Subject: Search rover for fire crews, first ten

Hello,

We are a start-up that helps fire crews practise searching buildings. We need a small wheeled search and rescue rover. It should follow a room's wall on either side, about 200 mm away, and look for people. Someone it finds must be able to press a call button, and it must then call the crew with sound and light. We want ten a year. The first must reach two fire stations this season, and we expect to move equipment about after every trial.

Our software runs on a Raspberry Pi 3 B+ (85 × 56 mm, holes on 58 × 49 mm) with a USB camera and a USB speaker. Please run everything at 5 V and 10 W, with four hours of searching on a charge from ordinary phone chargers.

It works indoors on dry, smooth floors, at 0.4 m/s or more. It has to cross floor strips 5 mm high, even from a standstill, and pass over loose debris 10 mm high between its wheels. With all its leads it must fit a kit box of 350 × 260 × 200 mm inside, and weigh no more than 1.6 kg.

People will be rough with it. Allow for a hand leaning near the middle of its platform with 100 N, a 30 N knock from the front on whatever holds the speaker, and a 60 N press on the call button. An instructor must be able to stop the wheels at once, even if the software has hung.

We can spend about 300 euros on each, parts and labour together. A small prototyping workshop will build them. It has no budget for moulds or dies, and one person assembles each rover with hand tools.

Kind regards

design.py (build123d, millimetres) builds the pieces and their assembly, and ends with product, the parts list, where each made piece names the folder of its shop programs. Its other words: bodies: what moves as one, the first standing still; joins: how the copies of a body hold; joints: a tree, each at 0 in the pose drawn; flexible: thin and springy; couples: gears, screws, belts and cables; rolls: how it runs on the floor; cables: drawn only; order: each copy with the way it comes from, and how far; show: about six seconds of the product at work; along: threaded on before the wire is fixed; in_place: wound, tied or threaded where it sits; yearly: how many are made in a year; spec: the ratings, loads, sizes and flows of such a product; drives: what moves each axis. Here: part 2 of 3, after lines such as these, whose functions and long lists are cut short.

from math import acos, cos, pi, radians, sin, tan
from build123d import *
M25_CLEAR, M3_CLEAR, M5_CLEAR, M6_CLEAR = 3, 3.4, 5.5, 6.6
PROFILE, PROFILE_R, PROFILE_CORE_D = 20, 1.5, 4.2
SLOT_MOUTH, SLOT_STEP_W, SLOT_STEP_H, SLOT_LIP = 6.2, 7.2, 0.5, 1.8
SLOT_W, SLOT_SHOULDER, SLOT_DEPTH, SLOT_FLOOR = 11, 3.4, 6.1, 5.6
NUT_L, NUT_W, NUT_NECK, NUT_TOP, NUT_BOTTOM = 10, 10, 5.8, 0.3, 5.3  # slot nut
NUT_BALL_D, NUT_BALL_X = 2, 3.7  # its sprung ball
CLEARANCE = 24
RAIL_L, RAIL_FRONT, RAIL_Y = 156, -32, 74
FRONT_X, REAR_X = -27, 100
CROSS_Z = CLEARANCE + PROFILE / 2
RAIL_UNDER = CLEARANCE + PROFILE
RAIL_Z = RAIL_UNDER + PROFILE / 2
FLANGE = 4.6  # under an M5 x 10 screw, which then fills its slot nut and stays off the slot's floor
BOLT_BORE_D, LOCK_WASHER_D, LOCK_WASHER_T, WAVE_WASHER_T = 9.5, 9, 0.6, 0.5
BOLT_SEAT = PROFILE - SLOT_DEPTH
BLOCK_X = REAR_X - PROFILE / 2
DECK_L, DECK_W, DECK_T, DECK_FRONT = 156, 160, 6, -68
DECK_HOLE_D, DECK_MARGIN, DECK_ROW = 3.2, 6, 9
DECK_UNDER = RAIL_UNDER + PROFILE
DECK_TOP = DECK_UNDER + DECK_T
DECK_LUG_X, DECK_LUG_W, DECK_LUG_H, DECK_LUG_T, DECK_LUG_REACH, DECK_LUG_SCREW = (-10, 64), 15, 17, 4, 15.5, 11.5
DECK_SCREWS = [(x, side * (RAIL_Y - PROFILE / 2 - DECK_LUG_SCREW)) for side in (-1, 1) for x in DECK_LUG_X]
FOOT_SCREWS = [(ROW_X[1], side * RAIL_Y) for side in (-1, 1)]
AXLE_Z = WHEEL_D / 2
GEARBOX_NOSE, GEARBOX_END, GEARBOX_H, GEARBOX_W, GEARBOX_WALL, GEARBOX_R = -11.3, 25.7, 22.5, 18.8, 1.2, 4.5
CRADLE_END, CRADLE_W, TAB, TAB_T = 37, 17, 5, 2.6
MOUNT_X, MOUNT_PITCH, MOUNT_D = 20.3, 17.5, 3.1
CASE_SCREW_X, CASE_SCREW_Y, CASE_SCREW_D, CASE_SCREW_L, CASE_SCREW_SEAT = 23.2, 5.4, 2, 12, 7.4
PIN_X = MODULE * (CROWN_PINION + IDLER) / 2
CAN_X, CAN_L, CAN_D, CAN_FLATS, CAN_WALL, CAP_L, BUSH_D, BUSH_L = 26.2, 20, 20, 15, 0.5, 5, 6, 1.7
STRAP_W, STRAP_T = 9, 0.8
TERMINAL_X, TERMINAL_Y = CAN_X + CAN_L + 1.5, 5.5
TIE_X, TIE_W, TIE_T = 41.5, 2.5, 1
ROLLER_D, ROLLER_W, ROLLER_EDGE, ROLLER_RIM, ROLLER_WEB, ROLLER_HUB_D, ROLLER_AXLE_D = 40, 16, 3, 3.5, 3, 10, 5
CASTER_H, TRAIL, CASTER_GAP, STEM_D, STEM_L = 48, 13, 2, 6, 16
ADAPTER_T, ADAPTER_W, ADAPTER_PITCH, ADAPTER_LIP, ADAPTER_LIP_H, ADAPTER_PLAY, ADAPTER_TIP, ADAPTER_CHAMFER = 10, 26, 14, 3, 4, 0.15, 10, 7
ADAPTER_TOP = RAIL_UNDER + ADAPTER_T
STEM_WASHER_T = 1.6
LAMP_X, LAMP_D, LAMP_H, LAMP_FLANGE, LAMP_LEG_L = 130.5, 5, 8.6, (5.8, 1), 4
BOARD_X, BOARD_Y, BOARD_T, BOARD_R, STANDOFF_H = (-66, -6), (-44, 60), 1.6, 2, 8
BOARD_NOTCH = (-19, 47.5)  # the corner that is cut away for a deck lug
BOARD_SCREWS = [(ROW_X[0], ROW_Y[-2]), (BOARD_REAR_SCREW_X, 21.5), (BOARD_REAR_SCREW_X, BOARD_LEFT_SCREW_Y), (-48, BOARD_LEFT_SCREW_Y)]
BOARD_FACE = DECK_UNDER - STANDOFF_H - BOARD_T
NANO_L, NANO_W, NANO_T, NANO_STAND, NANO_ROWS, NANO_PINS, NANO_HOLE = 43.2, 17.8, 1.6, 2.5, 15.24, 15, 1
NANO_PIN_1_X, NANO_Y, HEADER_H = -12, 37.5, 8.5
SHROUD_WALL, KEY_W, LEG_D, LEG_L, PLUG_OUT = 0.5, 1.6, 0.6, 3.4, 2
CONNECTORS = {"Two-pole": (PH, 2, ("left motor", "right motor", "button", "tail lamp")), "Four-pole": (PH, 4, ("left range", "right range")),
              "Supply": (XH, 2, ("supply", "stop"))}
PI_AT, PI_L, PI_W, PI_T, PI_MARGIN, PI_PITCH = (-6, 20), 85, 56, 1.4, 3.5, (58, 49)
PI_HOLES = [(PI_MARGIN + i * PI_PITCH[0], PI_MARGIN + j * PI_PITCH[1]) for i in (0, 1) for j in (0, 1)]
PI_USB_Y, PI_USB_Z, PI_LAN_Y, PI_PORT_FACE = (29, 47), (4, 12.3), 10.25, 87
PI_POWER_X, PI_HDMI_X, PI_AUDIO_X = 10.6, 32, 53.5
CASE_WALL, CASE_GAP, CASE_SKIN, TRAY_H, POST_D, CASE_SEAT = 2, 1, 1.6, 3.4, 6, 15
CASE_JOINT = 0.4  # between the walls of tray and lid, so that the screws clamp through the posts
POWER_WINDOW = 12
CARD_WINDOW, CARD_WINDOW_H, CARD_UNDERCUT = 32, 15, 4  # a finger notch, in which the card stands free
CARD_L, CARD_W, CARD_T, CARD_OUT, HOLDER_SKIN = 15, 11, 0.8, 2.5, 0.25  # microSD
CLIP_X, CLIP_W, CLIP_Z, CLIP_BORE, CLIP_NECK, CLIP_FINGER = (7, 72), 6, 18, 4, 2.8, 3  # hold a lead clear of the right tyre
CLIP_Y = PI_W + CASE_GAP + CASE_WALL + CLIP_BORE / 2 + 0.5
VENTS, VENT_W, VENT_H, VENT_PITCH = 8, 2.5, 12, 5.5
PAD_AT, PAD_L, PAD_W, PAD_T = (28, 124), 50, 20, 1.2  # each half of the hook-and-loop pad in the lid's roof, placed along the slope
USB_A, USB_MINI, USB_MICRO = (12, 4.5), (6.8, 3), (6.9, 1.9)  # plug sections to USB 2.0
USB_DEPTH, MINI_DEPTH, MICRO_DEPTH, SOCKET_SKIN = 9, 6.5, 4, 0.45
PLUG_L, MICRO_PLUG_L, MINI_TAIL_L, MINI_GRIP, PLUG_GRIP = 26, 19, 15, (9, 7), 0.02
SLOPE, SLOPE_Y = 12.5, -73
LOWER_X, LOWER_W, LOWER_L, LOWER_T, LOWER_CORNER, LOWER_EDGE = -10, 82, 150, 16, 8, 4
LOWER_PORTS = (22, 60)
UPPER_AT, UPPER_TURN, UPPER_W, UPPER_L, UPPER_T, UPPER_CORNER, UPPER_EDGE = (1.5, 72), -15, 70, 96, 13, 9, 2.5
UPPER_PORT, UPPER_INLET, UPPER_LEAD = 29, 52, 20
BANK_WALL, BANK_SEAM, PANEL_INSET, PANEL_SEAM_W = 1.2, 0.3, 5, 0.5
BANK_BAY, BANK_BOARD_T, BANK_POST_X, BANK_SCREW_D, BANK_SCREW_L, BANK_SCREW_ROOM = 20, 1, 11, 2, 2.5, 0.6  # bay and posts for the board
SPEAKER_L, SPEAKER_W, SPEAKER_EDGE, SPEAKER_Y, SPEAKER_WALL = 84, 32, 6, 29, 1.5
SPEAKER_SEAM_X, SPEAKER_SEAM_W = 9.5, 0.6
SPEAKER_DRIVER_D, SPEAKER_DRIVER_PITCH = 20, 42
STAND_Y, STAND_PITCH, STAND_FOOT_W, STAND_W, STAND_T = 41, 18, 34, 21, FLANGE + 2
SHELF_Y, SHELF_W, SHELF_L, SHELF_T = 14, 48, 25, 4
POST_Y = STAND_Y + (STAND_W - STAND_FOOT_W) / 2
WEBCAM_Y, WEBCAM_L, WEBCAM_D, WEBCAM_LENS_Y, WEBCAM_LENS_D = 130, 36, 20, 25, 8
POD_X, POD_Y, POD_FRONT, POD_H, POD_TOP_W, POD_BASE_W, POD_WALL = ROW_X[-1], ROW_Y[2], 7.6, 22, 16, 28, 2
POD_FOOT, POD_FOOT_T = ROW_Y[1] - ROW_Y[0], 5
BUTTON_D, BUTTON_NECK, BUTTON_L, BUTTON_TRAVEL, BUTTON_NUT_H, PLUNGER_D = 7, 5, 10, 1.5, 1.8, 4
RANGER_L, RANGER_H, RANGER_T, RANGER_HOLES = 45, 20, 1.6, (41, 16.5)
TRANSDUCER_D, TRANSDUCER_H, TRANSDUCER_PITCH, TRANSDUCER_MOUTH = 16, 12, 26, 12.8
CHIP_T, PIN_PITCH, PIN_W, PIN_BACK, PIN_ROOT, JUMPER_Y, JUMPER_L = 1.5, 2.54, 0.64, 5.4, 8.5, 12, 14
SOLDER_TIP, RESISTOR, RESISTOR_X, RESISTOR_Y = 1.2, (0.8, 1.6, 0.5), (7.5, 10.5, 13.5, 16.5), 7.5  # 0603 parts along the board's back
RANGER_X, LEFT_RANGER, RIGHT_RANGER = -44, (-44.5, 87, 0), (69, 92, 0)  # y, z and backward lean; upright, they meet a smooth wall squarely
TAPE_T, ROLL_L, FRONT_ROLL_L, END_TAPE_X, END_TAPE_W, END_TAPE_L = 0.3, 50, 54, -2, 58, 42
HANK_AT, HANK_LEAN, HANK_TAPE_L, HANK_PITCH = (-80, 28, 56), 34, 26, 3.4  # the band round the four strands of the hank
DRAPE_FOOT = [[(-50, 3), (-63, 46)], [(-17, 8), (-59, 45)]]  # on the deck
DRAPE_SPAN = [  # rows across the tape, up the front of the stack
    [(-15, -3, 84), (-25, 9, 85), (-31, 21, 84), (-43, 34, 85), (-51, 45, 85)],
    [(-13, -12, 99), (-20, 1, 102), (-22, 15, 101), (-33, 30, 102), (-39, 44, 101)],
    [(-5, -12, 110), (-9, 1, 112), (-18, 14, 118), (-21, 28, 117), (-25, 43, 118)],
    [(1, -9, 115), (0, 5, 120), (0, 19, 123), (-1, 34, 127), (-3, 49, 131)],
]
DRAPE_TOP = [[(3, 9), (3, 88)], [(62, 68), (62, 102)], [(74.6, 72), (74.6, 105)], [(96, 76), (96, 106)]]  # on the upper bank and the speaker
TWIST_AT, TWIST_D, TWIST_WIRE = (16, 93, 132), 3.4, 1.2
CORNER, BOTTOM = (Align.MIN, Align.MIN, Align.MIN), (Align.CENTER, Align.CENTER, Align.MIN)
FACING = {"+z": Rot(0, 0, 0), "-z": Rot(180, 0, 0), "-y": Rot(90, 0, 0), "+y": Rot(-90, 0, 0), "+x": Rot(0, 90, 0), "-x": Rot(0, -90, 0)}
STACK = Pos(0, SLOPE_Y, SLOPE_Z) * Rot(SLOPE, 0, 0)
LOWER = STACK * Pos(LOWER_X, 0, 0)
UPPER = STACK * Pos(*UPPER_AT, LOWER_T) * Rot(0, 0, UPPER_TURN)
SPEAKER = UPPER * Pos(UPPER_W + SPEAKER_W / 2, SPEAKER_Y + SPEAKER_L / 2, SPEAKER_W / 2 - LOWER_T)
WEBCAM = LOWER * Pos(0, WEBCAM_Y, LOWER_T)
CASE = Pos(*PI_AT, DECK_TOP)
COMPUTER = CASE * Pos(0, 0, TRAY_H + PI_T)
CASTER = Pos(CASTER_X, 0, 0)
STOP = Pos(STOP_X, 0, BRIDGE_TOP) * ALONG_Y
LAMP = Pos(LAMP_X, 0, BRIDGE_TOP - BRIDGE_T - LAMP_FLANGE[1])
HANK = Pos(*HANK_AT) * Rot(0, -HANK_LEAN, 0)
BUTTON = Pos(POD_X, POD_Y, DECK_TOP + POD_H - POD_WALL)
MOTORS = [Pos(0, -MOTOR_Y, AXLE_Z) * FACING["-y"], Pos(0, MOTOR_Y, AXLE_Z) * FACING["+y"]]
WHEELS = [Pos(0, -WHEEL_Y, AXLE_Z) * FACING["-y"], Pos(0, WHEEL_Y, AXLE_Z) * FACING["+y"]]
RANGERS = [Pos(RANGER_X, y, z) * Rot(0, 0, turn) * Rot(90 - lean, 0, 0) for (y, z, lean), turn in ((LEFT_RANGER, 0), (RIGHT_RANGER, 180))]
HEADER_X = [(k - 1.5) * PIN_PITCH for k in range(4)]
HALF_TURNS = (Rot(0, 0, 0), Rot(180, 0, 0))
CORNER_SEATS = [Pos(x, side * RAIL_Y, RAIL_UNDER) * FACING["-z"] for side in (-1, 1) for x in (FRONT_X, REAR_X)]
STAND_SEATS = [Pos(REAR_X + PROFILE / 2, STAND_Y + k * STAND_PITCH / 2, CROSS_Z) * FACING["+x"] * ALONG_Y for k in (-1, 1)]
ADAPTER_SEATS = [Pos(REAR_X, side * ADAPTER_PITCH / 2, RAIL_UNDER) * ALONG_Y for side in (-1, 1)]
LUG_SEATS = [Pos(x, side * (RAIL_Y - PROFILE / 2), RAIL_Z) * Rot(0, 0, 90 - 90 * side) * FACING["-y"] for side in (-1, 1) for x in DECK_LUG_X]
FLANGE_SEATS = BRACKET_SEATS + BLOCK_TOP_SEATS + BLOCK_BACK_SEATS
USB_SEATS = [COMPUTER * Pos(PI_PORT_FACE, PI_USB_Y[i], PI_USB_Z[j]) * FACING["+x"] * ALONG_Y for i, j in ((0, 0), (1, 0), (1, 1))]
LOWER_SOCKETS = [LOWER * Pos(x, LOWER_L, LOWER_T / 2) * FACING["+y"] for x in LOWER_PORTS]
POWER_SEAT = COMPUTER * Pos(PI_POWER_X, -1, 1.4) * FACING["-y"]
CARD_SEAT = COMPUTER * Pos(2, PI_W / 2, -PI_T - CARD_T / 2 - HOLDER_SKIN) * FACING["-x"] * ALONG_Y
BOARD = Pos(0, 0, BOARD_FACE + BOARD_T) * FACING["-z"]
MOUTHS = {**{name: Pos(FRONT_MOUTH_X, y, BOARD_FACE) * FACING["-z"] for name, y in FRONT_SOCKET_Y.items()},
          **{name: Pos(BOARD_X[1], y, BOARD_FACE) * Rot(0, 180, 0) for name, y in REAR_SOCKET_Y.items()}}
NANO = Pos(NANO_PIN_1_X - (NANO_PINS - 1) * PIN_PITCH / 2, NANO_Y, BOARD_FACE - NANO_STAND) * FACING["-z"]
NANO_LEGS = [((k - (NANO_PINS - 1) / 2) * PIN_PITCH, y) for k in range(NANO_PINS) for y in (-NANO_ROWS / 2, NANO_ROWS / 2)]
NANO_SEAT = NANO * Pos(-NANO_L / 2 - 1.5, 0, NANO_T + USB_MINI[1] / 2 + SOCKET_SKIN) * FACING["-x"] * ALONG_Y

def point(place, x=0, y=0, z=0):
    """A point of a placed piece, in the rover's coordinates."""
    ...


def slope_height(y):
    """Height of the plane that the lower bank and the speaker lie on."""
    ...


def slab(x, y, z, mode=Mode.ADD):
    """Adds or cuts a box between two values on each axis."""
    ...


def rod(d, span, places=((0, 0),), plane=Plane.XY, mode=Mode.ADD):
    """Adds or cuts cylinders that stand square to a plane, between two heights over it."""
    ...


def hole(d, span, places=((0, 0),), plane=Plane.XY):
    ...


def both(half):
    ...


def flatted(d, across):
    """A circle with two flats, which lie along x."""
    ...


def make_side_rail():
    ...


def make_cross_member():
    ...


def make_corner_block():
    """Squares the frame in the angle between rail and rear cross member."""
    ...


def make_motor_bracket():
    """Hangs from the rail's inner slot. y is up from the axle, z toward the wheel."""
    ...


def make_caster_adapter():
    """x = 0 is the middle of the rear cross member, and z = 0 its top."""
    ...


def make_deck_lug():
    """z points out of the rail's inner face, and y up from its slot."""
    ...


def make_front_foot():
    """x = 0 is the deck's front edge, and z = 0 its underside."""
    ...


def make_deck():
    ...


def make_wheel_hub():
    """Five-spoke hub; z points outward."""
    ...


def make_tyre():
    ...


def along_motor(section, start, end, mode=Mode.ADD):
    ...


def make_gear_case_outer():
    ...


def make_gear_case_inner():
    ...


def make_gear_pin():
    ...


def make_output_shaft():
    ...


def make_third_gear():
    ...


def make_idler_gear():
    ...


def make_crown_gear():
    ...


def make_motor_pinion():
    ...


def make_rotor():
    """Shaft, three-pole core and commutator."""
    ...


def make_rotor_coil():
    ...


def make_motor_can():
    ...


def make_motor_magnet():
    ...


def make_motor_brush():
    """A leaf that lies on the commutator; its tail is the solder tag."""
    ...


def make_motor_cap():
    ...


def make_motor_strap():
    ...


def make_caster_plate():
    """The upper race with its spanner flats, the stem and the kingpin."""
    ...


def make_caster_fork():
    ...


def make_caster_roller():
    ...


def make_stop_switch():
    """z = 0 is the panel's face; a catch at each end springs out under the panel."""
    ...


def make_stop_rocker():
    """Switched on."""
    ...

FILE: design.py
def make_tail_lamp():
    with BuildPart() as lamp:
        rod(LAMP_D, (0, LAMP_H))
        fillet(lamp.edges().sort_by(Axis.Z)[-1], LAMP_D / 2 - 0.05)
        rod(LAMP_FLANGE[0], (0, LAMP_FLANGE[1]))
        with GridLocations(PIN_PITCH, 1, 2, 1):
            Box(0.5, 0.5, LAMP_LEG_L, align=(Align.CENTER, Align.CENTER, Align.MAX))
    return lamp.part


# ---------------------------------------------------------------- control board, computer and case


def pole_y(series, poles):
    return [(k - (poles - 1) / 2) * series["pitch"] for k in range(poles)]


def make_control_board():
    """Parts side up; turned over about x it lies as it hangs in the rover."""
    with BuildPart() as board:
        slab(BOARD_X, [-y for y in BOARD_Y], (0, BOARD_T))
        slab((BOARD_NOTCH[0], BOARD_X[1]), (-BOARD_Y[1], -BOARD_NOTCH[1]), (0, BOARD_T), Mode.SUBTRACT)
        fillet(board.edges().filter_by(Axis.Z), BOARD_R)
        hole(DECK_HOLE_D, (0, BOARD_T), [(x, -y) for x, y in BOARD_SCREWS])
        for series, poles, sockets in CONNECTORS.values():
            hole(series["hole"], (0, BOARD_T), [point(BOARD.inverse() * MOUTHS[name], series["legs"], y)[:2] for name in sockets for y in pole_y(series, poles)])
        hole(NANO_HOLE, (0, BOARD_T), [point(BOARD.inverse() * NANO, x, y)[:2] for x, y in NANO_LEGS])
    return board.part


def make_nano_board():
    with BuildPart() as board:
        Box(NANO_L, NANO_W, NANO_T, align=BOTTOM)
        hole(PIN_W, (0, NANO_T), NANO_LEGS)
    return board.part


def make_nano_header():
    with BuildPart() as header:
        slab(both(NANO_PINS * PIN_PITCH / 2), both(PIN_PITCH / 2), (-NANO_STAND, 0))
        rod(PIN_W, (-NANO_STAND - LEG_L, NANO_T + 1), [(x, 0) for x, _ in NANO_LEGS[::2]])
    return header.part


def pin_header(columns, rows):
    with BuildPart() as header:
        Box(columns * PIN_PITCH, rows * PIN_PITCH, PIN_PITCH, align=BOTTOM)
        with GridLocations(PIN_PITCH, PIN_PITCH, columns, rows):
            Box(PIN_W, PIN_W, HEADER_H, align=BOTTOM)
    return header.part


def make_nano_icsp_header():
    return pin_header(2, 3)


def make_nano_processor():
    with BuildPart() as processor:
        Box(7, 7, 1.1, rotation=(0, 0, 45), align=BOTTOM)
    return processor.part


def make_board_socket(series, poles):
    """Shrouded and keyed; z = 0 is the board's face."""
    half, h, floor = series["pitch"] * (poles + 1) / 2, series["h"], series["shroud"] - 2 * SHROUD_WALL
    with BuildPart() as socket:
        slab((0, series["depth"]), both(half), (0, h))
        slab((0, floor), both(half - SHROUD_WALL), (SHROUD_WALL, h - SHROUD_WALL), Mode.SUBTRACT)
        slab((0, floor), both(KEY_W / 2), (h / 2, h), Mode.SUBTRACT)
        slab((series["shroud"], series["depth"]), both(half - SHROUD_WALL), (0, h), Mode.SUBTRACT)
        for y in pole_y(series, poles):
            slab((floor - 3, series["legs"] + 0.4), (y - 0.35, y + 0.35), (h / 2 - 0.35, h / 2 + 0.35))
            rod(LEG_D, (-LEG_L, h / 2), [(series["legs"], y)])
    return socket.part


def make_board_plug(series, poles):
    """Crimp housing with its key, drawn home in the socket."""
    half, h, floor = series["pitch"] * (poles + 1) / 2, series["h"], series["shroud"] - 2 * SHROUD_WALL
    wall = SHROUD_WALL - PLUG_GRIP / 2
    with BuildPart() as housing:
        slab((-PLUG_OUT, floor), both(half - wall), (wall, h - wall))
        chamfer(housing.faces().sort_by(Axis.X)[-1].edges(), 0.3)
        slab((-PLUG_OUT, floor - 1), both(KEY_W / 2 - 0.1), (h / 2, h))
        slab((-PLUG_OUT, 1 - PLUG_OUT), both(half), (wall, h))
        for y in pole_y(series, poles):
            slab((floor - 3.5, floor), (y - 0.35, y + 0.35), (h / 2 - 0.35, h / 2 + 0.35), Mode.SUBTRACT)
    return housing.part


def case_outline(margin):
    with BuildSketch() as outline:
        with Locations((PI_L / 2, PI_W / 2)):
            RectangleRounded(PI_L + 2 * margin, PI_W + 2 * margin, 3 + margin)
    return outline.sketch


def make_case_tray():
    with BuildPart() as tray:
        extrude(case_outline(CASE_GAP + CASE_WALL), TRAY_H)
        extrude(Plane.XY.offset(CASE_SKIN) * case_outline(CASE_GAP), TRAY_H, mode=Mode.SUBTRACT)
        rod(POST_D, (CASE_SKIN, TRAY_H), PI_HOLES)
        hole(M25_CLEAR, (0, TRAY_H), PI_HOLES)
        # the card's finger notch goes through the floor, so that a nail gets under it; and a way for the supply plug
        slab((-CASE_GAP - CASE_WALL, CARD_UNDERCUT), ((PI_W - CARD_WINDOW) / 2, (PI_W + CARD_WINDOW) / 2), (0, TRAY_H), Mode.SUBTRACT)
        slab((PI_POWER_X - POWER_WINDOW / 2, PI_POWER_X + POWER_WINDOW / 2), (-CASE_GAP - CASE_WALL, 0), (CASE_SKIN, TRAY_H), Mode.SUBTRACT)
    return tray.part


def make_case_lid():
    """Its roof has the slope of the stack, and is z = 0 of the piece."""
    roof = Plane(CASE.inverse() * STACK)
    tall, edge = 40, CASE_GAP + CASE_WALL
    with BuildPart() as room:
        extrude(case_outline(CASE_GAP), tall)
        slab((PI_L - 6, PI_L + edge), (0, PI_W), (0, tall))  # open toward the USB and network sockets
        split(bisect_by=roof.offset(-CASE_SKIN), keep=Keep.BOTTOM)
    with BuildPart() as upright:
        extrude(Plane.XY.offset(TRAY_H + CASE_JOINT) * case_outline(edge), tall)
        add(room.part, mode=Mode.SUBTRACT)
        rod(POST_D, (TRAY_H + PI_T, tall), PI_HOLES)
        rod(POST_D + 1.8, (CASE_SEAT - 1.4, tall), PI_HOLES)
        for x in CLIP_X:
            across = (x - CLIP_W / 2, x + CLIP_W / 2)
            slab(across, (PI_W + edge, CLIP_Y + CLIP_BORE / 2 + CLIP_FINGER), (CLIP_Z - CLIP_BORE, tall))
            hole(CLIP_BORE, across, [(CLIP_Y, CLIP_Z)], Plane.YZ)
            slab(across, (CLIP_Y - CLIP_NECK / 2, CLIP_Y + CLIP_NECK / 2), (0, CLIP_Z), Mode.SUBTRACT)
        split(bisect_by=roof, keep=Keep.BOTTOM)
        hole(M25_CLEAR, (0, tall), PI_HOLES)
        hole(5, (CASE_SEAT, tall), PI_HOLES)
        for x, w, h in ((PI_POWER_X, POWER_WINDOW, 6.5), (PI_HDMI_X, 17, 9), (PI_AUDIO_X, 8, 8.5)):
            slab((x - w / 2, x + w / 2), (-edge, 0), (TRAY_H, TRAY_H + h), Mode.SUBTRACT)
        slab((-edge, 0), ((PI_W - CARD_WINDOW) / 2, (PI_W + CARD_WINDOW) / 2), (TRAY_H, TRAY_H + CARD_WINDOW_H), Mode.SUBTRACT)
        with Locations((PI_MARGIN + PI_PITCH[0] / 2, PI_W + edge, CASE_SEAT + 4)), GridLocations(VENT_PITCH, 1, VENTS, 1):
            Box(VENT_W, 2 * edge, VENT_H, mode=Mode.SUBTRACT)
    with BuildPart() as lid:
        add(roof.to_local_coords(upright.part))
        # a well in which the closed pad lies flush
        with Locations((*PAD_AT, 0)):
            for margin, depth, mode in ((CASE_WALL, 2 * PAD_T + CASE_SKIN, Mode.ADD), (0.5, 2 * PAD_T, Mode.SUBTRACT)):
                Box(PAD_L + 2 * margin, PAD_W + 2 * margin, depth, align=(Align.CENTER, Align.CENTER, Align.MAX), mode=mode)
    return lid.part


def make_pad():
    with BuildPart() as pad:
        Box(PAD_L, PAD_W, PAD_T, align=BOTTOM)
    return pad.part


def make_computer_board():
    """The board's top face is z = 0."""
    with BuildPart() as board:
        extrude(case_outline(0), -PI_T)
        hole(2.7, (-PI_T, 0), PI_HOLES)
    return board.part


def make_computer_usb():
    with BuildPart() as socket:
        slab((-17, 0), both(7.2), (0, 15.6))
        for z in PI_USB_Z:
            slab((-USB_DEPTH, 0), both(USB_A[0] / 2), (z - USB_A[1] / 2, z + USB_A[1] / 2), Mode.SUBTRACT)
    return socket.part


def make_computer_lan():
    with BuildPart() as socket:
        slab((-21, 0), both(8), (0, 13.5))
        slab((-14, 0), both(5.9), (3, 11), Mode.SUBTRACT)
    return socket.part


def make_computer_hdmi():
    with BuildPart() as socket:
        slab(both(7.5), (-1, 10.5), (0, 6.2))
        slab(both(7), (-1, 7), (1.1, 5.7), Mode.SUBTRACT)
    return socket.part


def make_computer_jack():
    with BuildPart() as jack:
        slab(both(3.5), (0, 12), (0, 6))
        rod(5.6, (0, 2), [(0, 3)], Plane.XZ)
        hole(3.5, (-11, 2), [(0, 3)], Plane.XZ)
    return jack.part


def make_computer_header():
    return pin_header(20, 2)


def make_computer_processor():
    """With its heat sink."""
    with BuildPart() as processor:
        Box(14, 14, 3.5, align=BOTTOM)
        with GridLocations(1, 2.6, 1, 6):
            Box(14, 1, 9, align=BOTTOM)
    return processor.part


def socket_shell(section, depth, skin):
    """A USB socket, with its mouth at z = 0."""
    with BuildPart() as socket:
        slab(both(section[0] / 2 + skin), both(section[1] / 2 + skin), (-depth - 1, 0))
        slab(both(section[0] / 2), both(section[1] / 2), (-depth, 0), Mode.SUBTRACT)
    return socket.part


def make_card_holder():
    return socket_shell((CARD_W, CARD_T), CARD_L - CARD_OUT - 2, HOLDER_SKIN)


def make_memory_card():
    with BuildPart() as card:
        slab(both((CARD_W + PLUG_GRIP) / 2), both((CARD_T + PLUG_GRIP) / 2), (CARD_OUT + 2 - CARD_L, CARD_OUT + 2))
    return card.part


def make_micro_socket():
    return socket_shell(USB_MICRO, MICRO_DEPTH, SOCKET_SKIN)


def make_mini_socket():
    return socket_shell(USB_MINI, MINI_DEPTH, SOCKET_SKIN)


def make_usb_socket():
    with BuildPart() as socket:
        add(socket_shell(USB_A, USB_DEPTH, 0.5))
        slab(both(5.4), (0, 1.8), (-USB_DEPTH, -0.5))
    return socket.part


def plug_nose(section, depth):
    slab(both((section[0] + PLUG_GRIP) / 2), both((section[1] + PLUG_GRIP) / 2), (-depth, 2))
    slab(both(section[0] / 2 - 0.3), both(section[1] / 2 - 0.3), (-depth, 0), Mode.SUBTRACT)


def plug(section, depth, grip, length):
    with BuildPart() as body:
        plug_nose(section, depth)
        with BuildSketch(Plane.XY.offset(2)):
            RectangleRounded(*grip, 2)
        extrude(amount=length - 8)
        with Locations((0, 0, length - 6)):
            Cone(2.7, 2.1, 6, align=BOTTOM)
    return body.part


def make_usb_plug():
    return plug(USB_A, USB_DEPTH, (15, 7.5), PLUG_L)


def make_micro_plug():
    return plug(USB_MICRO, MICRO_DEPTH, (10.5, 5.5), MICRO_PLUG_L)


def make_mini_plug():
    """Angled, so that its lead leaves along the deck's edge."""
    middle = 2 + MINI_GRIP[0] / 2
    with BuildPart() as body:
        plug_nose(USB_MINI, MINI_DEPTH)
        with BuildSketch(Plane.YZ.offset(6)):
            with Locations((0, middle)):
                RectangleRounded(MINI_GRIP[1], MINI_GRIP[0], 1.5)
        extrude(amount=-MINI_TAIL_L)
        rod(5, (6 - MINI_TAIL_L, -MINI_TAIL_L), [(0, middle)], Plane.YZ)
    return body.part


# ---------------------------------------------------------------- power banks, speaker, webcam (bought)


def bank_body(w, length, t, corner, edge, inset=0):
    with BuildPart() as body:
        with BuildSketch(Plane.XY.offset(inset)):
            with Locations((w / 2, length / 2)):
                RectangleRounded(w - 2 * inset, length - 2 * inset, corner - inset)
        extrude(amount=t - 2 * inset)
        fillet(body.faces().filter_by(Axis.Z).edges(), edge - inset)
    return body.part


def board_top(t):
    """Height of a bank's board, on which its sockets lie level with the seam."""
    return (t - USB_A[1]) / 2 - 0.5


def bank_posts(w, y=BANK_BAY / 2):
    return [(x, y) for x in (BANK_POST_X, w - BANK_POST_X)]


def bank_shell(sizes, keep, ports, posts=()):
    """One half of a bank's case. ports: x, y and size of each opening on the seam."""
    middle, top = sizes[2] / 2, board_top(sizes[2])
    with BuildPart() as shell:
        add(bank_body(*sizes))
        add(bank_body(*sizes, BANK_WALL), mode=Mode.SUBTRACT)
        split(bisect_by=Plane.XY.offset(middle), keep=keep)
        seam = shell.faces().filter_by(Axis.Z).sort_by(Axis.Z)[0 if keep == Keep.TOP else -1]
        chamfer(seam.outer_wire().edges(), BANK_SEAM)
        for x, y, (w, h) in ports:
            with Locations((x, y, middle)):
                Box(w, 2 * BANK_WALL + 1, h, mode=Mode.SUBTRACT)
        if posts:
            rod(2 * BANK_SCREW_D + 0.5, (BANK_WALL, top - BANK_BOARD_T), posts)
            hole(BANK_SCREW_D, (top - BANK_SCREW_L - BANK_SCREW_ROOM, top), posts)
    return shell.part


LOWER_SIZES = (LOWER_W, LOWER_L, LOWER_T, LOWER_CORNER, LOWER_EDGE)
UPPER_SIZES = (UPPER_W, UPPER_L, UPPER_T, UPPER_CORNER, UPPER_EDGE)
LOWER_POSTS, UPPER_POSTS = bank_posts(LOWER_W, LOWER_L - BANK_BAY / 2), bank_posts(UPPER_W)
USB_WINDOW, MICRO_WINDOW = (14.5, 6.5), (9, 3)
LOWER_WINDOWS = [(x, LOWER_L, USB_WINDOW) for x in LOWER_PORTS] + [(LOWER_W / 2, LOWER_L, MICRO_WINDOW)]
UPPER_WINDOWS = [(UPPER_PORT, 0, USB_WINDOW), (UPPER_INLET, 0, MICRO_WINDOW), (UPPER_LEAD, UPPER_L, (4, 4))]


def make_lower_bank_base():
    return bank_shell(LOWER_SIZES, Keep.BOTTOM, LOWER_WINDOWS, LOWER_POSTS)


def make_lower_bank_cover():
    with BuildPart() as cover:
        add(bank_shell(LOWER_SIZES, Keep.TOP, LOWER_WINDOWS))
        # the seam round its top panel
        with BuildSketch(Plane.XY.offset(LOWER_T)), Locations((LOWER_W / 2, LOWER_L / 2)):
            for inset, mode in ((PANEL_INSET, Mode.ADD), (PANEL_INSET + PANEL_SEAM_W, Mode.SUBTRACT)):
                RectangleRounded(LOWER_W - 2 * inset, LOWER_L - 2 * inset, LOWER_CORNER - inset, mode=mode)
        extrude(amount=-BANK_SEAM, mode=Mode.SUBTRACT)
    return cover.part


def make_upper_bank_base():
    return bank_shell(UPPER_SIZES, Keep.BOTTOM, UPPER_WINDOWS, UPPER_POSTS)


def make_upper_bank_cover():
    return bank_shell(UPPER_SIZES, Keep.TOP, UPPER_WINDOWS)


def pouch_cell(w, t, span):
    with BuildPart() as cell:
        slab((6, w - 6), span, (BANK_WALL, t - BANK_WALL - 0.8))
        fillet(cell.edges().filter_by(Axis.Y), 3)
    return cell.part


def make_lower_bank_cell():
    return pouch_cell(LOWER_W, LOWER_T, (8, LOWER_L - BANK_BAY - 2))


def make_upper_bank_cell():
    return pouch_cell(UPPER_W, UPPER_T, (BANK_BAY + 2, UPPER_L - 8))


def bank_board(w, t, inlet):
    """Charger, protection and boost converter; y runs in from the case's end."""
    top = board_top(t)
    with BuildPart() as board:
        slab((8, w - 8), (BANK_WALL + 1, BANK_BAY), (top - BANK_BOARD_T, top))
        hole(BANK_SCREW_D + 0.2, (top - BANK_BOARD_T, top), bank_posts(w))
        rod(7, (top, top + 4), [(w / 2, BANK_BAY - 5)])
        slab((w / 2 - 14, w / 2 - 8), (BANK_BAY - 7, BANK_BAY - 2), (top, top + 1.5))
        slab((inlet - 3.5, inlet + 3.5), (BANK_WALL + 1, 6), (top, t / 2 - USB_MICRO[1] / 2 - SOCKET_SKIN))
    return board.part


def make_lower_bank_board():
    return bank_board(LOWER_W, LOWER_T, LOWER_W / 2)


def make_upper_bank_board():
    return bank_board(UPPER_W, UPPER_T, UPPER_INLET)


def make_speaker_case():
    drivers = [(y, 0) for y in both(SPEAKER_DRIVER_PITCH / 2)]
    with BuildPart() as case:
        Box(SPEAKER_W, SPEAKER_L, SPEAKER_W)
        fillet(case.edges(), SPEAKER_EDGE)
        with BuildPart(mode=Mode.SUBTRACT) as room:
            Box(*[size - 2 * SPEAKER_WALL for size in (SPEAKER_W, SPEAKER_L, SPEAKER_W)])
            fillet(room.edges(), SPEAKER_EDGE - SPEAKER_WALL)
        # the seam between the case and its grille
        with BuildSketch(Plane.YZ.offset(SPEAKER_SEAM_X)):
            Rectangle(SPEAKER_L + 1, SPEAKER_W + 1)
            RectangleRounded(SPEAKER_L - 2 * BANK_SEAM, SPEAKER_W - 2 * BANK_SEAM, SPEAKER_EDGE - BANK_SEAM, mode=Mode.SUBTRACT)
        extrude(amount=-SPEAKER_SEAM_W, mode=Mode.SUBTRACT)
        # grille and the way for the lead
        with BuildSketch(Plane.YZ):
            with Locations(*drivers):
                Circle(1)
                for radius, count in ((3.6, 6), (7.2, 12)):
                    with PolarLocations(radius, count):
                        Circle(1)
        extrude(amount=SPEAKER_W, mode=Mode.SUBTRACT)
        hole(4, (-SPEAKER_L, 0), plane=Plane.XZ)
    return case.part


def make_speaker_driver():
    """Cone, basket and magnet."""
    r = SPEAKER_DRIVER_D / 2
    with BuildPart() as driver:
        with BuildSketch(Plane.XZ):
            Polygon((0, -3), (3, -3.5), (r - 1, 0), (r, 0), (r, -2), (6.5, -6), (6.5, -12), (0, -12), align=None)
        revolve(axis=Axis.Z)
    return driver.part


def make_speaker_stand():
    """Stands behind the rear cross member; its shelf has the slope of the stack. x = 0 is the member's rear face."""
    near, foot = STAND_Y - STAND_FOOT_W / 2, STAND_Y + STAND_FOOT_W / 2
    far = near + STAND_W
    with BuildPart() as stand:
        # the post narrows above the foot, to let the computer's plugs out
        with BuildSketch(Plane.YZ):
            Polygon((near, CLEARANCE + 2), (foot, CLEARANCE + 2), (foot, RAIL_Z), (far, DECK_TOP), (far, slope_height(far) - 1), (near, slope_height(near) - 1), align=None)
        extrude(amount=STAND_T)
        with BuildSketch(Plane.YZ.offset(STAND_T)):
            with Locations(Pos(SHELF_Y, slope_height(SHELF_Y)) * Rot(0, 0, SLOPE)):
                RectangleRounded(SHELF_W, SHELF_T, 1.5, align=(Align.MIN, Align.MAX))
        extrude(amount=-SHELF_L)
        # a ledge on the cross member, and a rib from it to the shelf
        slab((-PROFILE / 2, 0), (near, foot), (RAIL_UNDER, RAIL_UNDER + 3))
        slab((-PROFILE / 2, 0), (POST_Y - 2, POST_Y + 2), (RAIL_UNDER, slope_height(POST_Y) - 2))
        hole(M5_CLEAR, (0, STAND_T), [(STAND_Y + y, CROSS_Z) for y in both(STAND_PITCH / 2)], Plane.YZ)
    return stand.part


def make_webcam_body():
    """With the foot that sticks on the lower bank's top; x = 0 is the bank's front face."""
    r = WEBCAM_D / 2
    with BuildPart() as webcam:
        rod(WEBCAM_D, (-WEBCAM_L, 0), [(-r, 1)], Plane.XZ)
        fillet(webcam.edges().filter_by(GeomType.CIRCLE), 6)
        slab((-r, 20), (1, 13), (0, 2.5))
        rod(WEBCAM_LENS_D + 3, (-WEBCAM_D - 2, -r), [(WEBCAM_LENS_Y, 1)], Plane.YZ)
        hole(WEBCAM_LENS_D, (-WEBCAM_D - 2, -WEBCAM_D + 1), [(WEBCAM_LENS_Y, 1)], Plane.YZ)
    return webcam.part


def make_webcam_lens():
    with BuildPart() as lens:
        rod(WEBCAM_LENS_D, (0, 2))
        fillet(lens.edges().sort_by(Axis.Z)[-1], 1.2)
    return lens.part


# ---------------------------------------------------------------- call button and rangefinders


def make_button_pod():
    """A bridge over three holes of the deck's rear row, closed toward the front."""
    top, base = POD_TOP_W / 2, POD_BASE_W / 2
    with BuildPart() as pod:
        with BuildSketch(Plane.YZ.offset(-POD_FRONT)) as outline:
            Polygon((-base - 0.5, 0), (base + 0.5, 0), (top, POD_H), (-top, POD_H), align=None)
            fillet(outline.vertices().group_by(Axis.Y)[-1], 2)
            Rectangle(2 * POD_FOOT + 9, POD_FOOT_T, align=(Align.CENTER, Align.MIN))
        extrude(amount=POD_FRONT + DECK_MARGIN)
        with BuildSketch(Plane.YZ.offset(POD_WALL - POD_FRONT)):
            Polygon((POD_WALL - base, 0), (base - POD_WALL, 0), (top - POD_WALL, POD_H - POD_WALL), (POD_WALL - top, POD_H - POD_WALL), align=None)
        extrude(amount=POD_FRONT + DECK_MARGIN, mode=Mode.SUBTRACT)
        hole(BUTTON_D + 0.5, (0, POD_H))
        hole(M3_CLEAR, (0, POD_FOOT_T), [(0, y) for y in both(POD_FOOT)])
    return pod.part


def make_button_body():
    """Panel switch with an M7 x 0.75 neck; z = 0 is the panel's inner face."""
    with BuildPart() as body:
        for y in both(2):
            slab(both(1), (y - 0.25, y + 0.25), (-BUTTON_L - 5, -BUTTON_L))
        rod(9.5, (-BUTTON_L, 0))
        rod(BUTTON_D, (0, BUTTON_NECK))
        hole(PLUNGER_D + 0.1, (-4 - BUTTON_TRAVEL, BUTTON_NECK))
    return body.part


def make_button_plunger():
    with BuildPart() as plunger:
        rod(PLUNGER_D, (-4, BUTTON_NECK + BUTTON_TRAVEL))
        rod(BUTTON_D, (BUTTON_NECK + BUTTON_TRAVEL, BUTTON_NECK + BUTTON_TRAVEL + 3))
        fillet(plunger.edges().sort_by(Axis.Z)[-1], 1.5)
    return plunger.part


def make_rangefinder_board():
    with BuildPart() as board:
        with BuildSketch():
            Rectangle(RANGER_L, RANGER_H)
            with GridLocations(*RANGER_HOLES, 2, 2):
                Circle(0.9, mode=Mode.SUBTRACT)
            with Locations(*[(x, PIN_ROOT) for x in HEADER_X]):
                Rectangle(PIN_W, PIN_W, mode=Mode.SUBTRACT)
        extrude(amount=-RANGER_T)
    return board.part


def make_transducer_can():
    r, mouth = TRANSDUCER_D / 2, TRANSDUCER_MOUTH / 2
    with BuildPart() as can:
        rod(TRANSDUCER_D, (0, TRANSDUCER_H))
        fillet(can.edges().sort_by(Axis.Z)[-1], 0.6)
        hole(2 * r - 1, (1, TRANSDUCER_H - 0.6))
        hole(2 * mouth, (1, TRANSDUCER_H))
    return can.part


def make_transducer_mesh():
    """The black liner of the can, closed by a mesh."""
    top, pitch = TRANSDUCER_H - 0.6, 1.1
    openings = [place for place in GridLocations(pitch, pitch, 11, 11) if place.position.length < TRANSDUCER_MOUTH / 2 - 0.6]
    with BuildPart() as mesh:
        rod(TRANSDUCER_D - 1, (1, top))
        hole(TRANSDUCER_MOUTH, (2, top - 0.2))
        with BuildSketch(Plane.XY.offset(top)):
            with Locations(*openings):
                Rectangle(0.85, 0.85)
        extrude(amount=-0.2, mode=Mode.SUBTRACT)
    return mesh.part


def make_transducer_cone():
    """Support, piezo disc and the cone on its pin."""
    with BuildPart() as cone:
        with BuildSketch(Plane.XZ):
            Polygon((0, 2), (2.5, 2), (2.5, 5), (4, 5), (4, 5.6), (0.6, 5.6), (3.6, 8.2), (3.3, 8.2), (0.5, 6.4), (0.5, 7.4), (0, 7.4), align=None)
        revolve(axis=Axis.Z)
    return cone.part


def make_rangefinder_crystal():
    with BuildPart() as crystal:
        with BuildSketch():
            SlotOverall(10.5, 3.8)
        extrude(amount=3.4)
        fillet(crystal.faces().sort_by(Axis.Z)[-1].edges(), 0.5)
    return crystal.part


def make_rangefinder_chip():
    with BuildPart() as chip:
        slab(both(2), both(4.5), (-CHIP_T, 0))
    return chip.part


def make_rangefinder_resistor():
    with BuildPart() as resistor:
        Box(*RESISTOR, align=(Align.CENTER, Align.CENTER, Align.MAX))
    return resistor.part


def make_rangefinder_header():
    """Four angled pins, 0.64 square at 2.54, soldered on the board's face."""
    with BuildPart() as header:
        slab(both(2 * PIN_PITCH), (PIN_ROOT - 1.2, PIN_ROOT + 1.2), (-RANGER_T - 2.4, -RANGER_T))
        for x in HEADER_X:
            across = (x - PIN_W / 2, x + PIN_W / 2)
            slab(across, (PIN_ROOT - PIN_W / 2, PIN_ROOT + PIN_W / 2), (-PIN_BACK, 0))
            with Locations((x, PIN_ROOT, 0)):
                Cone(0.9, 0.4, SOLDER_TIP, align=BOTTOM)
            slab(across, (PIN_ROOT - PIN_W / 2, JUMPER_Y + 5), (-PIN_BACK - PIN_W / 2, -PIN_BACK + PIN_W / 2))
    return header.part


def make_jumper_socket():
    with BuildPart() as socket:
        slab(both(1.24), (0, JUMPER_L), both(1.24))
        slab(both(PIN_W / 2 - PLUG_GRIP), (0, 5), both(PIN_W / 2 - PLUG_GRIP), Mode.SUBTRACT)
        slab(both(0.6), (5.5, 8), (0.9, 1.24), Mode.SUBTRACT)
    return socket.part


# ---------------------------------------------------------------- tape (bought by the roll)


def tape_roll(centres, radius, length):
    """A loop, sticky side out, pressed round the given centres (y, z)."""
    with BuildSketch() as core:
        Polygon(*centres, align=None)
    with BuildPart() as roll:
        with BuildSketch(Plane.YZ):
            offset(core.sketch, radius)
            add(offset(core.sketch, radius - TAPE_T, mode=Mode.PRIVATE), mode=Mode.SUBTRACT)
        extrude(amount=length / 2, both=True)
    return roll.part


def behind(ranger, up, radius):
    """Centre of a curl that lies against the chips on a rangefinder's back."""
    return point(ranger, 0, up, -RANGER_T - CHIP_T - radius)[1:]


def make_left_tape_roll():
    r = 4
    return tape_roll([behind(RANGERS[0], -5, r), (-35, DECK_TOP + r), (-31.5, DECK_TOP + r), behind(RANGERS[0], 2, r)], r, ROLL_L)


def make_right_tape_roll():
    r = 3
    return tape_roll([behind(RANGERS[1], 2, r), (60.5, DECK_TOP + 20), (62, DECK_TOP + r), (66, DECK_TOP + r), behind(RANGERS[1], -8, r)], r, ROLL_L)


def make_front_tape_roll():
    r = 2.8
    under = [point(RANGERS[0], 0, -RANGER_H / 2 - r, out)[1:] for out in (-RANGER_T, 3.5)]
    return tape_roll([(-48, DECK_TOP + r), (-44, DECK_TOP + r), *under], r, FRONT_ROLL_L)


def make_end_tape():
    """Over the lower bank's near end, onto the deck and round its edge."""
    def on_bank(y, z):
        return point(STACK, 0, y, z)[1:]

    def run(t):
        bend = LOWER_EDGE - (LOWER_EDGE + t) * cos(pi / 4)
        arc = [on_bank(LOWER_EDGE, LOWER_T + t), on_bank(bend, LOWER_T - bend), on_bank(-t, LOWER_T - LOWER_EDGE)]
        foot = on_bank(-t, LOWER_EDGE)
        return on_bank(END_TAPE_L, LOWER_T + t), arc, [foot, (foot[0] - 0.5, DECK_TOP + t), (-DECK_W / 2 - t, DECK_TOP + t), (-DECK_W / 2 - t, DECK_UNDER + 0.5)]

    with BuildPart() as tape:
        with BuildSketch(Plane.YZ):
            with BuildLine():
                faces = [run(0), run(TAPE_T)]
                for start, arc, tail in faces:
                    Line(start, arc[0])
                    ThreePointArc(*arc)
                    Polyline(arc[-1], *tail)
                Line(faces[0][0], faces[1][0])
                Line(faces[0][2][-1], faces[1][2][-1])
            make_face()
        extrude(amount=END_TAPE_W, dir=(1, 0, 0))
    return tape.part


def make_hank_tape():
    """Wound round four strands of lead."""
    with BuildPart() as band:
        with BuildSketch():
            RectangleRounded(2 * (HANK_PITCH + TAPE_T), 2 * (HANK_PITCH + TAPE_T), HANK_PITCH / 2 + TAPE_T)
            RectangleRounded(2 * HANK_PITCH, 2 * HANK_PITCH, HANK_PITCH / 2, mode=Mode.SUBTRACT)
        extrude(amount=HANK_TAPE_L)
    return band.part


def make_wide_tape():
    """From the deck up the front of the stack, across the upper bank and onto the speaker."""
    lift = Vector(-1, -0.3, 1) * TAPE_T

    def across(row):
        row = [Vector(p) for p in row]
        if len(row) == 2:
            row = [row[0] + (row[1] - row[0]) * k / 4 for k in range(5)]
        outer = [p + lift for p in row]
        return Wire([Edge.make_spline(row), Edge.make_line(row[-1], outer[-1]), Edge.make_spline(outer[::-1]), Edge.make_line(outer[0], row[0])])

    foot = [[(x, y, DECK_TOP) for x, y in row] for row in DRAPE_FOOT]
    top = [[point(UPPER, x, y, UPPER_T if x < UPPER_W else SPEAKER_W - LOWER_T) for x, y in row] for row in DRAPE_TOP]
    ends = [Face(across(foot[0])), Face(across(top[-1]))]
    runs = ((foot, True), ([foot[-1], *DRAPE_SPAN, top[0]], False), (top, True))
    skins = [face for rows, ruled in runs for face in Shell.make_loft([across(row) for row in rows], ruled).faces()]
    with BuildPart() as tape:
        add(Solid(Shell(ends + skins)))
    return tape.part


# ---------------------------------------------------------------- fasteners (bought)


def screw(d, length, head, key=0):
    """head: radius and height of each corner of the head, from its rim to its top."""
    with BuildPart() as bolt:
        with BuildSketch(Plane.XZ):
            Polygon((0, -length), (0.38 * d, -length), (d / 2, 0.12 * d - length), (d / 2, head[0][1]), *head, (0, head[-1][1]), align=None)
        revolve(axis=Axis.Z)
        with BuildSketch(Plane.XY.offset(head[-1][1])):
            if key:
                RegularPolygon(key / 2, 6, major_radius=False)
            else:
                Rectangle(0.9 * d, 0.2 * d)
                Rectangle(0.2 * d, 0.9 * d)
        extrude(amount=-0.4 * d, mode=Mode.SUBTRACT)
    return bolt.part


def make_button_screw(d, length, key):
    return screw(d, length, [(r * d, h * d) for r, h in ((0.95, 0), (0.95, 0.08), (0.86, 0.22), (0.66, 0.42), (0.4, 0.55))], key)


def make_cap_screw(d, length, head_d, key):
    return screw(d, length, [(head_d / 2, 0), (head_d / 2, 0.9 * d), (head_d / 2 - 0.08 * d, d)], key)


def make_pan_screw(d, length):
    return screw(d, length, [(0.93 * d, 0), (0.93 * d, 0.36 * d), (0.53 * d, 0.8 * d)])


def make_nut(d, flats, height):
    with BuildPart() as nut:
        with BuildSketch():
            RegularPolygon(flats / 2, 6, major_radius=False)
            Circle(d / 2, mode=Mode.SUBTRACT)
        extrude(amount=height)
    return nut.part


def make_lock_nut(d, flats, hexagon, height):
    """With its nylon insert."""
    with BuildPart() as nut:
        add(make_nut(d, flats, hexagon))
        with Locations((0, 0, hexagon)):
            Cone(0.47 * flats, 0.4 * flats, height - hexagon, align=BOTTOM)
        hole(d, (0, height))
    return nut.part


def make_washer(bore, d, t):
    with BuildPart() as washer:
        rod(d, (0, t))
        hole(bore, (0, t))
    return washer.part


def make_slot_nut():
    """M5, for slot 6; z = 0 is the profile's face. Its sprung ball presses on the slot's floor, so that it stays where it is put."""
    flank = [(NUT_NECK / 2, -NUT_TOP), (NUT_NECK / 2, -SLOT_LIP), (NUT_W / 2, -SLOT_LIP), (NUT_W / 2, -SLOT_SHOULDER), (NUT_W / 2 + SLOT_SHOULDER - NUT_BOTTOM, -NUT_BOTTOM)]
    with BuildPart() as nut:
        with BuildSketch(Plane.YZ):
            Polygon(*[(-y, z) for y, z in flank], *reversed(flank), align=None)
        extrude(amount=NUT_L / 2, both=True)
        with Locations((NUT_BALL_X, 0, NUT_BALL_D / 2 - SLOT_DEPTH)):
            Sphere(NUT_BALL_D / 2)
        hole(5, (-NUT_BOTTOM, 0))
    return nut.part

def make_twist_tie():
    """Round the webcam's lead, with its ends up."""
    r = (TWIST_D + TWIST_WIRE) / 2
    with BuildPart() as tie:
        Torus(r, TWIST_WIRE / 2, rotation=(0, 90, 0))
        rod(1.5 * TWIST_WIRE, (r, r + 4))
        for lean, length in ((-35, 9), (20, 5)):
            with Locations(Pos(0, 0, r + 3) * Rot(0, lean, 0)):
                Cylinder(TWIST_WIRE / 2, length, align=BOTTOM)
    return tie.part


def make_cable_tie():
    """Round the motor's can and strap; it holds both leads down beside their tags."""
    flat, edge, over = CAN_FLATS / 2, (CAN_D ** 2 - CAN_FLATS ** 2) ** 0.5 / 2, CRADLE_W / 2 + STRAP_T
    side = [(edge, -over), (edge, flat), (STRAP_W / 2, over)]
    with BuildSketch() as inside:
        add(flatted(CAN_D, CAN_FLATS))
        Polygon(*side, *[(-y, z) for y, z in reversed(side)], align=None)
    with BuildSketch() as band:
        offset(inside.sketch, TIE_T, kind=Kind.INTERSECTION)
        add(inside.sketch, mode=Mode.SUBTRACT)
    with BuildPart() as tie:
        along_motor(band.sketch, TIE_X - TIE_W / 2, TIE_X + TIE_W / 2)
        slab((TIE_X - 2.2, TIE_X + 2.2), both(2.2), (-over - 3.5, -over))
    return tie.part


if __name__ == "__main__":
    def copies(piece, places):
        return [place * piece for place in places]

    def each(units, *places):
        return [unit * place for unit in units for place in places]

    def connectors(make, kind):
        series, poles, sockets = CONNECTORS[kind]
        return copies(make(series, poles), [MOUTHS[name] for name in sockets])

    transducers = each(RANGERS, *[Pos(x, 0, 0) for x in both(TRANSDUCER_PITCH / 2)])
    motor_screws = [Pos(MOUNT_X, y, GEARBOX_W / 2) for y in both(MOUNT_PITCH / 2)]
    pod_screws = [(POD_X, POD_Y + y) for y in both(POD_FOOT)]
    on_pin = each(MOTORS, Pos(PIN_X, 0, 0))
    under_lugs = [Pos(x, y, DECK_UNDER - DECK_LUG_T) * FACING["-z"] for x, y in DECK_SCREWS + FOOT_SCREWS]
    lock_nut = make_lock_nut(3, 5.5, 2.4, 4)

    assembly = Compound(children=[
        *copies(make_side_rail(), [Pos(RAIL_FRONT, y, RAIL_Z) for y in both(RAIL_Y)]),  # Side rail
        *copies(make_cross_member(), [Pos(x, 0, CROSS_Z) for x in (FRONT_X, REAR_X)]),  # Cross member
        *copies(make_corner_block(), [Pos(BLOCK_X, y, RAIL_UNDER) for y in both(RAIL_Y)]),  # Corner block
        *copies(make_motor_bracket(), [Pos(MOUNT_X, side * (RAIL_Y - PROFILE / 2), AXLE_Z) * Rot(0, 0, 90 + 90 * side) * FACING["-y"] for side in (-1, 1)]),  # Motor bracket
        *copies(make_deck_lug(), LUG_SEATS),  # Deck lug
        *copies(make_front_foot(), [Pos(DECK_FRONT, y, DECK_UNDER) for y in both(RAIL_Y)]),  # Front foot
        Pos(0, 0, DECK_UNDER) * make_deck(),  # Deck-1
        *copies(make_wheel_hub(), WHEELS),  # Wheel hub
        *copies(make_tyre(), WHEELS),  # Tyre
        *copies(make_gear_case_outer(), MOTORS),  # Gear case outer
        *copies(make_gear_case_inner(), MOTORS),  # Gear case inner
        *copies(make_pan_screw(CASE_SCREW_D, CASE_SCREW_L), each(MOTORS, *[Pos(CASE_SCREW_X, y, CASE_SCREW_SEAT) for y in both(CASE_SCREW_Y)])),  # Gear case screw
        *copies(make_gear_pin(), on_pin),  # Gear pin
        *copies(make_output_shaft(), MOTORS),  # Output shaft
        *copies(make_third_gear(), on_pin),  # Third gear
        *copies(make_idler_gear(), MOTORS),  # Idler gear
        *copies(make_crown_gear(), on_pin),  # Crown gear
        *copies(make_motor_pinion(), MOTORS),  # Motor pinion
        *copies(make_rotor(), MOTORS),  # Rotor
        *copies(make_rotor_coil(), each(MOTORS, *[Rot(120 * k, 0, 0) for k in range(3)])),  # Rotor coil
        *copies(make_motor_can(), MOTORS),  # Motor can
        *copies(make_motor_magnet(), each(MOTORS, *HALF_TURNS)),  # Motor magnet
        *copies(make_motor_brush(), each(MOTORS, *[Pos(TERMINAL_X, 0, 0) * Rot(0, 0, turn) for turn in (0, 180)])),  # Motor brush
        *copies(make_motor_cap(), MOTORS),  # Motor cap
        *copies(make_motor_strap(), MOTORS),  # Motor strap
        *copies(make_cable_tie(), MOTORS),  # Cable tie
        Pos(REAR_X, 0, RAIL_UNDER) * make_caster_adapter(),  # Caster adapter-1
        CASTER * make_caster_plate(),  # Caster plate-1
        CASTER * make_caster_fork(),  # Caster fork-1
        CASTER * Pos(TRAIL, 0, ROLLER_D / 2) * FACING["-y"] * make_caster_roller(),  # Caster roller-1
        STOP * make_stop_switch(),  # Stop switch-1
        STOP * make_stop_rocker(),  # Stop rocker-1
        LAMP * make_tail_lamp(),  # Tail lamp-1
        BOARD * make_control_board(),  # Control board-1
        NANO * make_nano_board(),  # Nano board-1
        *copies(make_nano_header(), [NANO * Pos(0, y, 0) for y in both(NANO_ROWS / 2)]),  # Nano header
        NANO * Pos(NANO_L / 2 - PIN_PITCH, 0, NANO_T) * make_nano_icsp_header(),  # Nano ICSP header-1
        NANO * Pos(-5, 0, NANO_T) * make_nano_processor(),  # Nano processor-1
        NANO_SEAT * make_mini_socket(),  # Nano inlet-1
        NANO_SEAT * make_mini_plug(),  # Mini plug-1
        *connectors(make_board_socket, "Two-pole"),  # Two-pole socket
        *connectors(make_board_socket, "Four-pole"),  # Four-pole socket
        *connectors(make_board_socket, "Supply"),  # Supply socket
        *connectors(make_board_plug, "Two-pole"),  # Two-pole plug
        *connectors(make_board_plug, "Four-pole"),  # Four-pole plug
        *connectors(make_board_plug, "Supply"),  # Supply plug
        CASE * make_case_tray(),  # Case tray-1
        STACK * make_case_lid(),  # Case lid-1
        STACK * Pos(*PAD_AT, -2 * PAD_T) * make_pad(),  # Hook pad-1
        STACK * Pos(*PAD_AT, -PAD_T) * make_pad(),  # Loop pad-1
        COMPUTER * make_computer_board(),  # Computer board-1
        *copies(make_computer_usb(), [COMPUTER * Pos(PI_PORT_FACE, y, 0) for y in PI_USB_Y]),  # Computer USB
        COMPUTER * Pos(PI_PORT_FACE, PI_LAN_Y, 0) * make_computer_lan(),  # Computer LAN-1
        COMPUTER * Pos(PI_HDMI_X, 0, 0) * make_computer_hdmi(),  # Computer HDMI-1
        COMPUTER * Pos(PI_AUDIO_X, 0, 0) * make_computer_jack(),  # Computer jack-1
        COMPUTER * Pos(PI_MARGIN + PI_PITCH[0] / 2, PI_W - PI_MARGIN, 0) * make_computer_header(),  # Computer header-1
        COMPUTER * Pos(27, 31, 0) * make_computer_processor(),  # Computer processor-1
        POWER_SEAT * make_micro_socket(),  # Computer inlet-1
        CARD_SEAT * make_card_holder(),  # Computer card holder-1
        CARD_SEAT * make_memory_card(),  # Memory card-1
        LOWER * make_lower_bank_base(),  # Lower bank base-1
        LOWER * make_lower_bank_cover(),  # Lower bank cover-1
        LOWER * make_lower_bank_cell(),  # Lower bank cell-1
        LOWER * Pos(LOWER_W, LOWER_L, 0) * Rot(0, 0, 180) * make_lower_bank_board(),  # Lower bank board-1
        *copies(make_pan_screw(BANK_SCREW_D, BANK_SCREW_L), [LOWER * Pos(x, y, board_top(LOWER_T)) for x, y in LOWER_POSTS]),  # Lower bank screw
        *copies(make_usb_socket(), each(LOWER_SOCKETS, Pos(0, 0, -0.5))),  # Lower bank socket
        LOWER * Pos(LOWER_W / 2, LOWER_L - 0.5, LOWER_T / 2) * FACING["+y"] * make_micro_socket(),  # Lower bank inlet-1
        UPPER * make_upper_bank_base(),  # Upper bank base-1
        UPPER * make_upper_bank_cover(),  # Upper bank cover-1
        UPPER * make_upper_bank_cell(),  # Upper bank cell-1
        UPPER * make_upper_bank_board(),  # Upper bank board-1
        *copies(make_pan_screw(BANK_SCREW_D, BANK_SCREW_L), [UPPER * Pos(x, y, board_top(UPPER_T)) for x, y in UPPER_POSTS]),  # Upper bank screw
        UPPER * Pos(UPPER_PORT, 0.5, UPPER_T / 2) * FACING["-y"] * make_usb_socket(),  # Upper bank socket-1
        UPPER * Pos(UPPER_INLET, 0.5, UPPER_T / 2) * FACING["-y"] * make_micro_socket(),  # Upper bank inlet-1
        Pos(REAR_X + PROFILE / 2, 0, 0) * make_speaker_stand(),  # Speaker stand-1
        SPEAKER * make_speaker_case(),  # Speaker case-1
        *copies(make_speaker_driver(), [SPEAKER * Pos(SPEAKER_W / 2 - SPEAKER_WALL, y, 0) * FACING["+x"] for y in both(SPEAKER_DRIVER_PITCH / 2)]),  # Speaker driver
        WEBCAM * make_webcam_body(),  # Webcam body-1
        WEBCAM * Pos(1 - WEBCAM_D, WEBCAM_LENS_Y, 1) * FACING["-x"] * make_webcam_lens(),  # Webcam lens-1
        Pos(POD_X, POD_Y, DECK_TOP) * make_button_pod(),  # Button pod-1
        BUTTON * make_button_body(),  # Button body-1
        BUTTON * make_button_plunger(),  # Button plunger-1
        BUTTON * Pos(0, 0, POD_WALL) * make_nut(BUTTON_D, 10, BUTTON_NUT_H),  # Button nut-1
        *copies(make_rangefinder_board(), RANGERS),  # Rangefinder board
        *copies(make_transducer_can(), transducers),  # Transducer can
        *copies(make_transducer_mesh(), transducers),  # Transducer mesh
        *copies(make_transducer_cone(), transducers),  # Transducer cone
        *copies(make_rangefinder_crystal(), each(RANGERS, Pos(0, -7.4, 0))),  # Rangefinder crystal
        *copies(make_rangefinder_chip(), each(RANGERS, *[Pos(x, -1.5, -RANGER_T) for x in (-17, 0, 17)])),  # Rangefinder chip
        *copies(make_rangefinder_resistor(), each(RANGERS, *[Pos(side * x, RESISTOR_Y, -RANGER_T) for side in (-1, 1) for x in RESISTOR_X])),  # Rangefinder resistor
        *copies(make_rangefinder_header(), RANGERS),  # Rangefinder header
        *copies(make_jumper_socket(), each(RANGERS, *[Pos(x, JUMPER_Y, -PIN_BACK) for x in HEADER_X])),  # Jumper socket
        *copies(make_usb_plug(), [*USB_SEATS, LOWER_SOCKETS[1] * Pos(0, 0, -0.5)]),  # USB plug
        POWER_SEAT * make_micro_plug(),  # Micro plug-1
        Pos(RANGER_X, 0, 0) * make_left_tape_roll(),  # Left tape roll-1
        Pos(RANGER_X, 0, 0) * make_right_tape_roll(),  # Right tape roll-1
        Pos(RANGER_X + 5, 0, 0) * make_front_tape_roll(),  # Front tape roll-1
        Pos(END_TAPE_X, 0, 0) * make_end_tape(),  # End tape-1
        make_wide_tape(),  # Wide tape-1
        HANK * make_hank_tape(),  # Hank tape-1
        Pos(*TWIST_AT) * make_twist_tie(),  # Twist tie-1
        *copies(make_slot_nut(), CORNER_SEATS + FLANGE_SEATS + STAND_SEATS + ADAPTER_SEATS + LUG_SEATS),  # Slot nut M5
        *copies(make_washer(5.3, LOCK_WASHER_D, LOCK_WASHER_T), each(CORNER_SEATS, Pos(0, 0, BOLT_SEAT))),  # Corner washer
        *copies(make_cap_screw(5, 20, 8.5, 4), each(CORNER_SEATS, Pos(0, 0, BOLT_SEAT + LOCK_WASHER_T))),  # Corner bolt
        *copies(make_button_screw(5, 10, 3), each(FLANGE_SEATS + LUG_SEATS, Pos(0, 0, FLANGE))),  # Flange screw
        *copies(make_button_screw(5, 12, 3), each(STAND_SEATS, Pos(0, 0, STAND_T))),  # Stand screw
        *copies(make_washer(5.3, 10, WAVE_WASHER_T), each(ADAPTER_SEATS, Pos(0, 0, ADAPTER_T))),  # Adapter washer
        *copies(make_button_screw(5, 16, 3), each(ADAPTER_SEATS, Pos(0, 0, ADAPTER_T + WAVE_WASHER_T))),  # Adapter screw
        *copies(make_washer(3.2, 7, WAVE_WASHER_T), under_lugs),  # Deck washer
        *copies(make_button_screw(3, 10, 2), each(under_lugs, Pos(0, 0, WAVE_WASHER_T))),  # Deck screw
        *copies(make_button_screw(3, 30, 2), each(MOTORS, *motor_screws)),  # Motor screw
        *copies(lock_nut, each(each(MOTORS, *motor_screws), Pos(0, 0, -PROFILE - FLANGE) * FACING["-z"])),  # Motor nut
        CASTER * Pos(0, 0, ADAPTER_TOP) * make_washer(6.4, 12, STEM_WASHER_T),  # Caster washer-1
        CASTER * Pos(0, 0, ADAPTER_TOP + STEM_WASHER_T) * make_lock_nut(STEM_D, 10, 5.2, 7),  # Caster nut-1
        *copies(make_cap_screw(3, 10, 5.5, 2.5), [Pos(x, y, DECK_TOP) for x, y in BOARD_SCREWS]),  # Standoff screw
        *copies(make_nut(3, 5.5, STANDOFF_H), [Pos(x, y, DECK_UNDER - STANDOFF_H) for x, y in BOARD_SCREWS]),  # Board standoff
        *copies(make_pan_screw(3, 5), [Pos(x, y, BOARD_FACE) * FACING["-z"] for x, y in BOARD_SCREWS]),  # Board screw
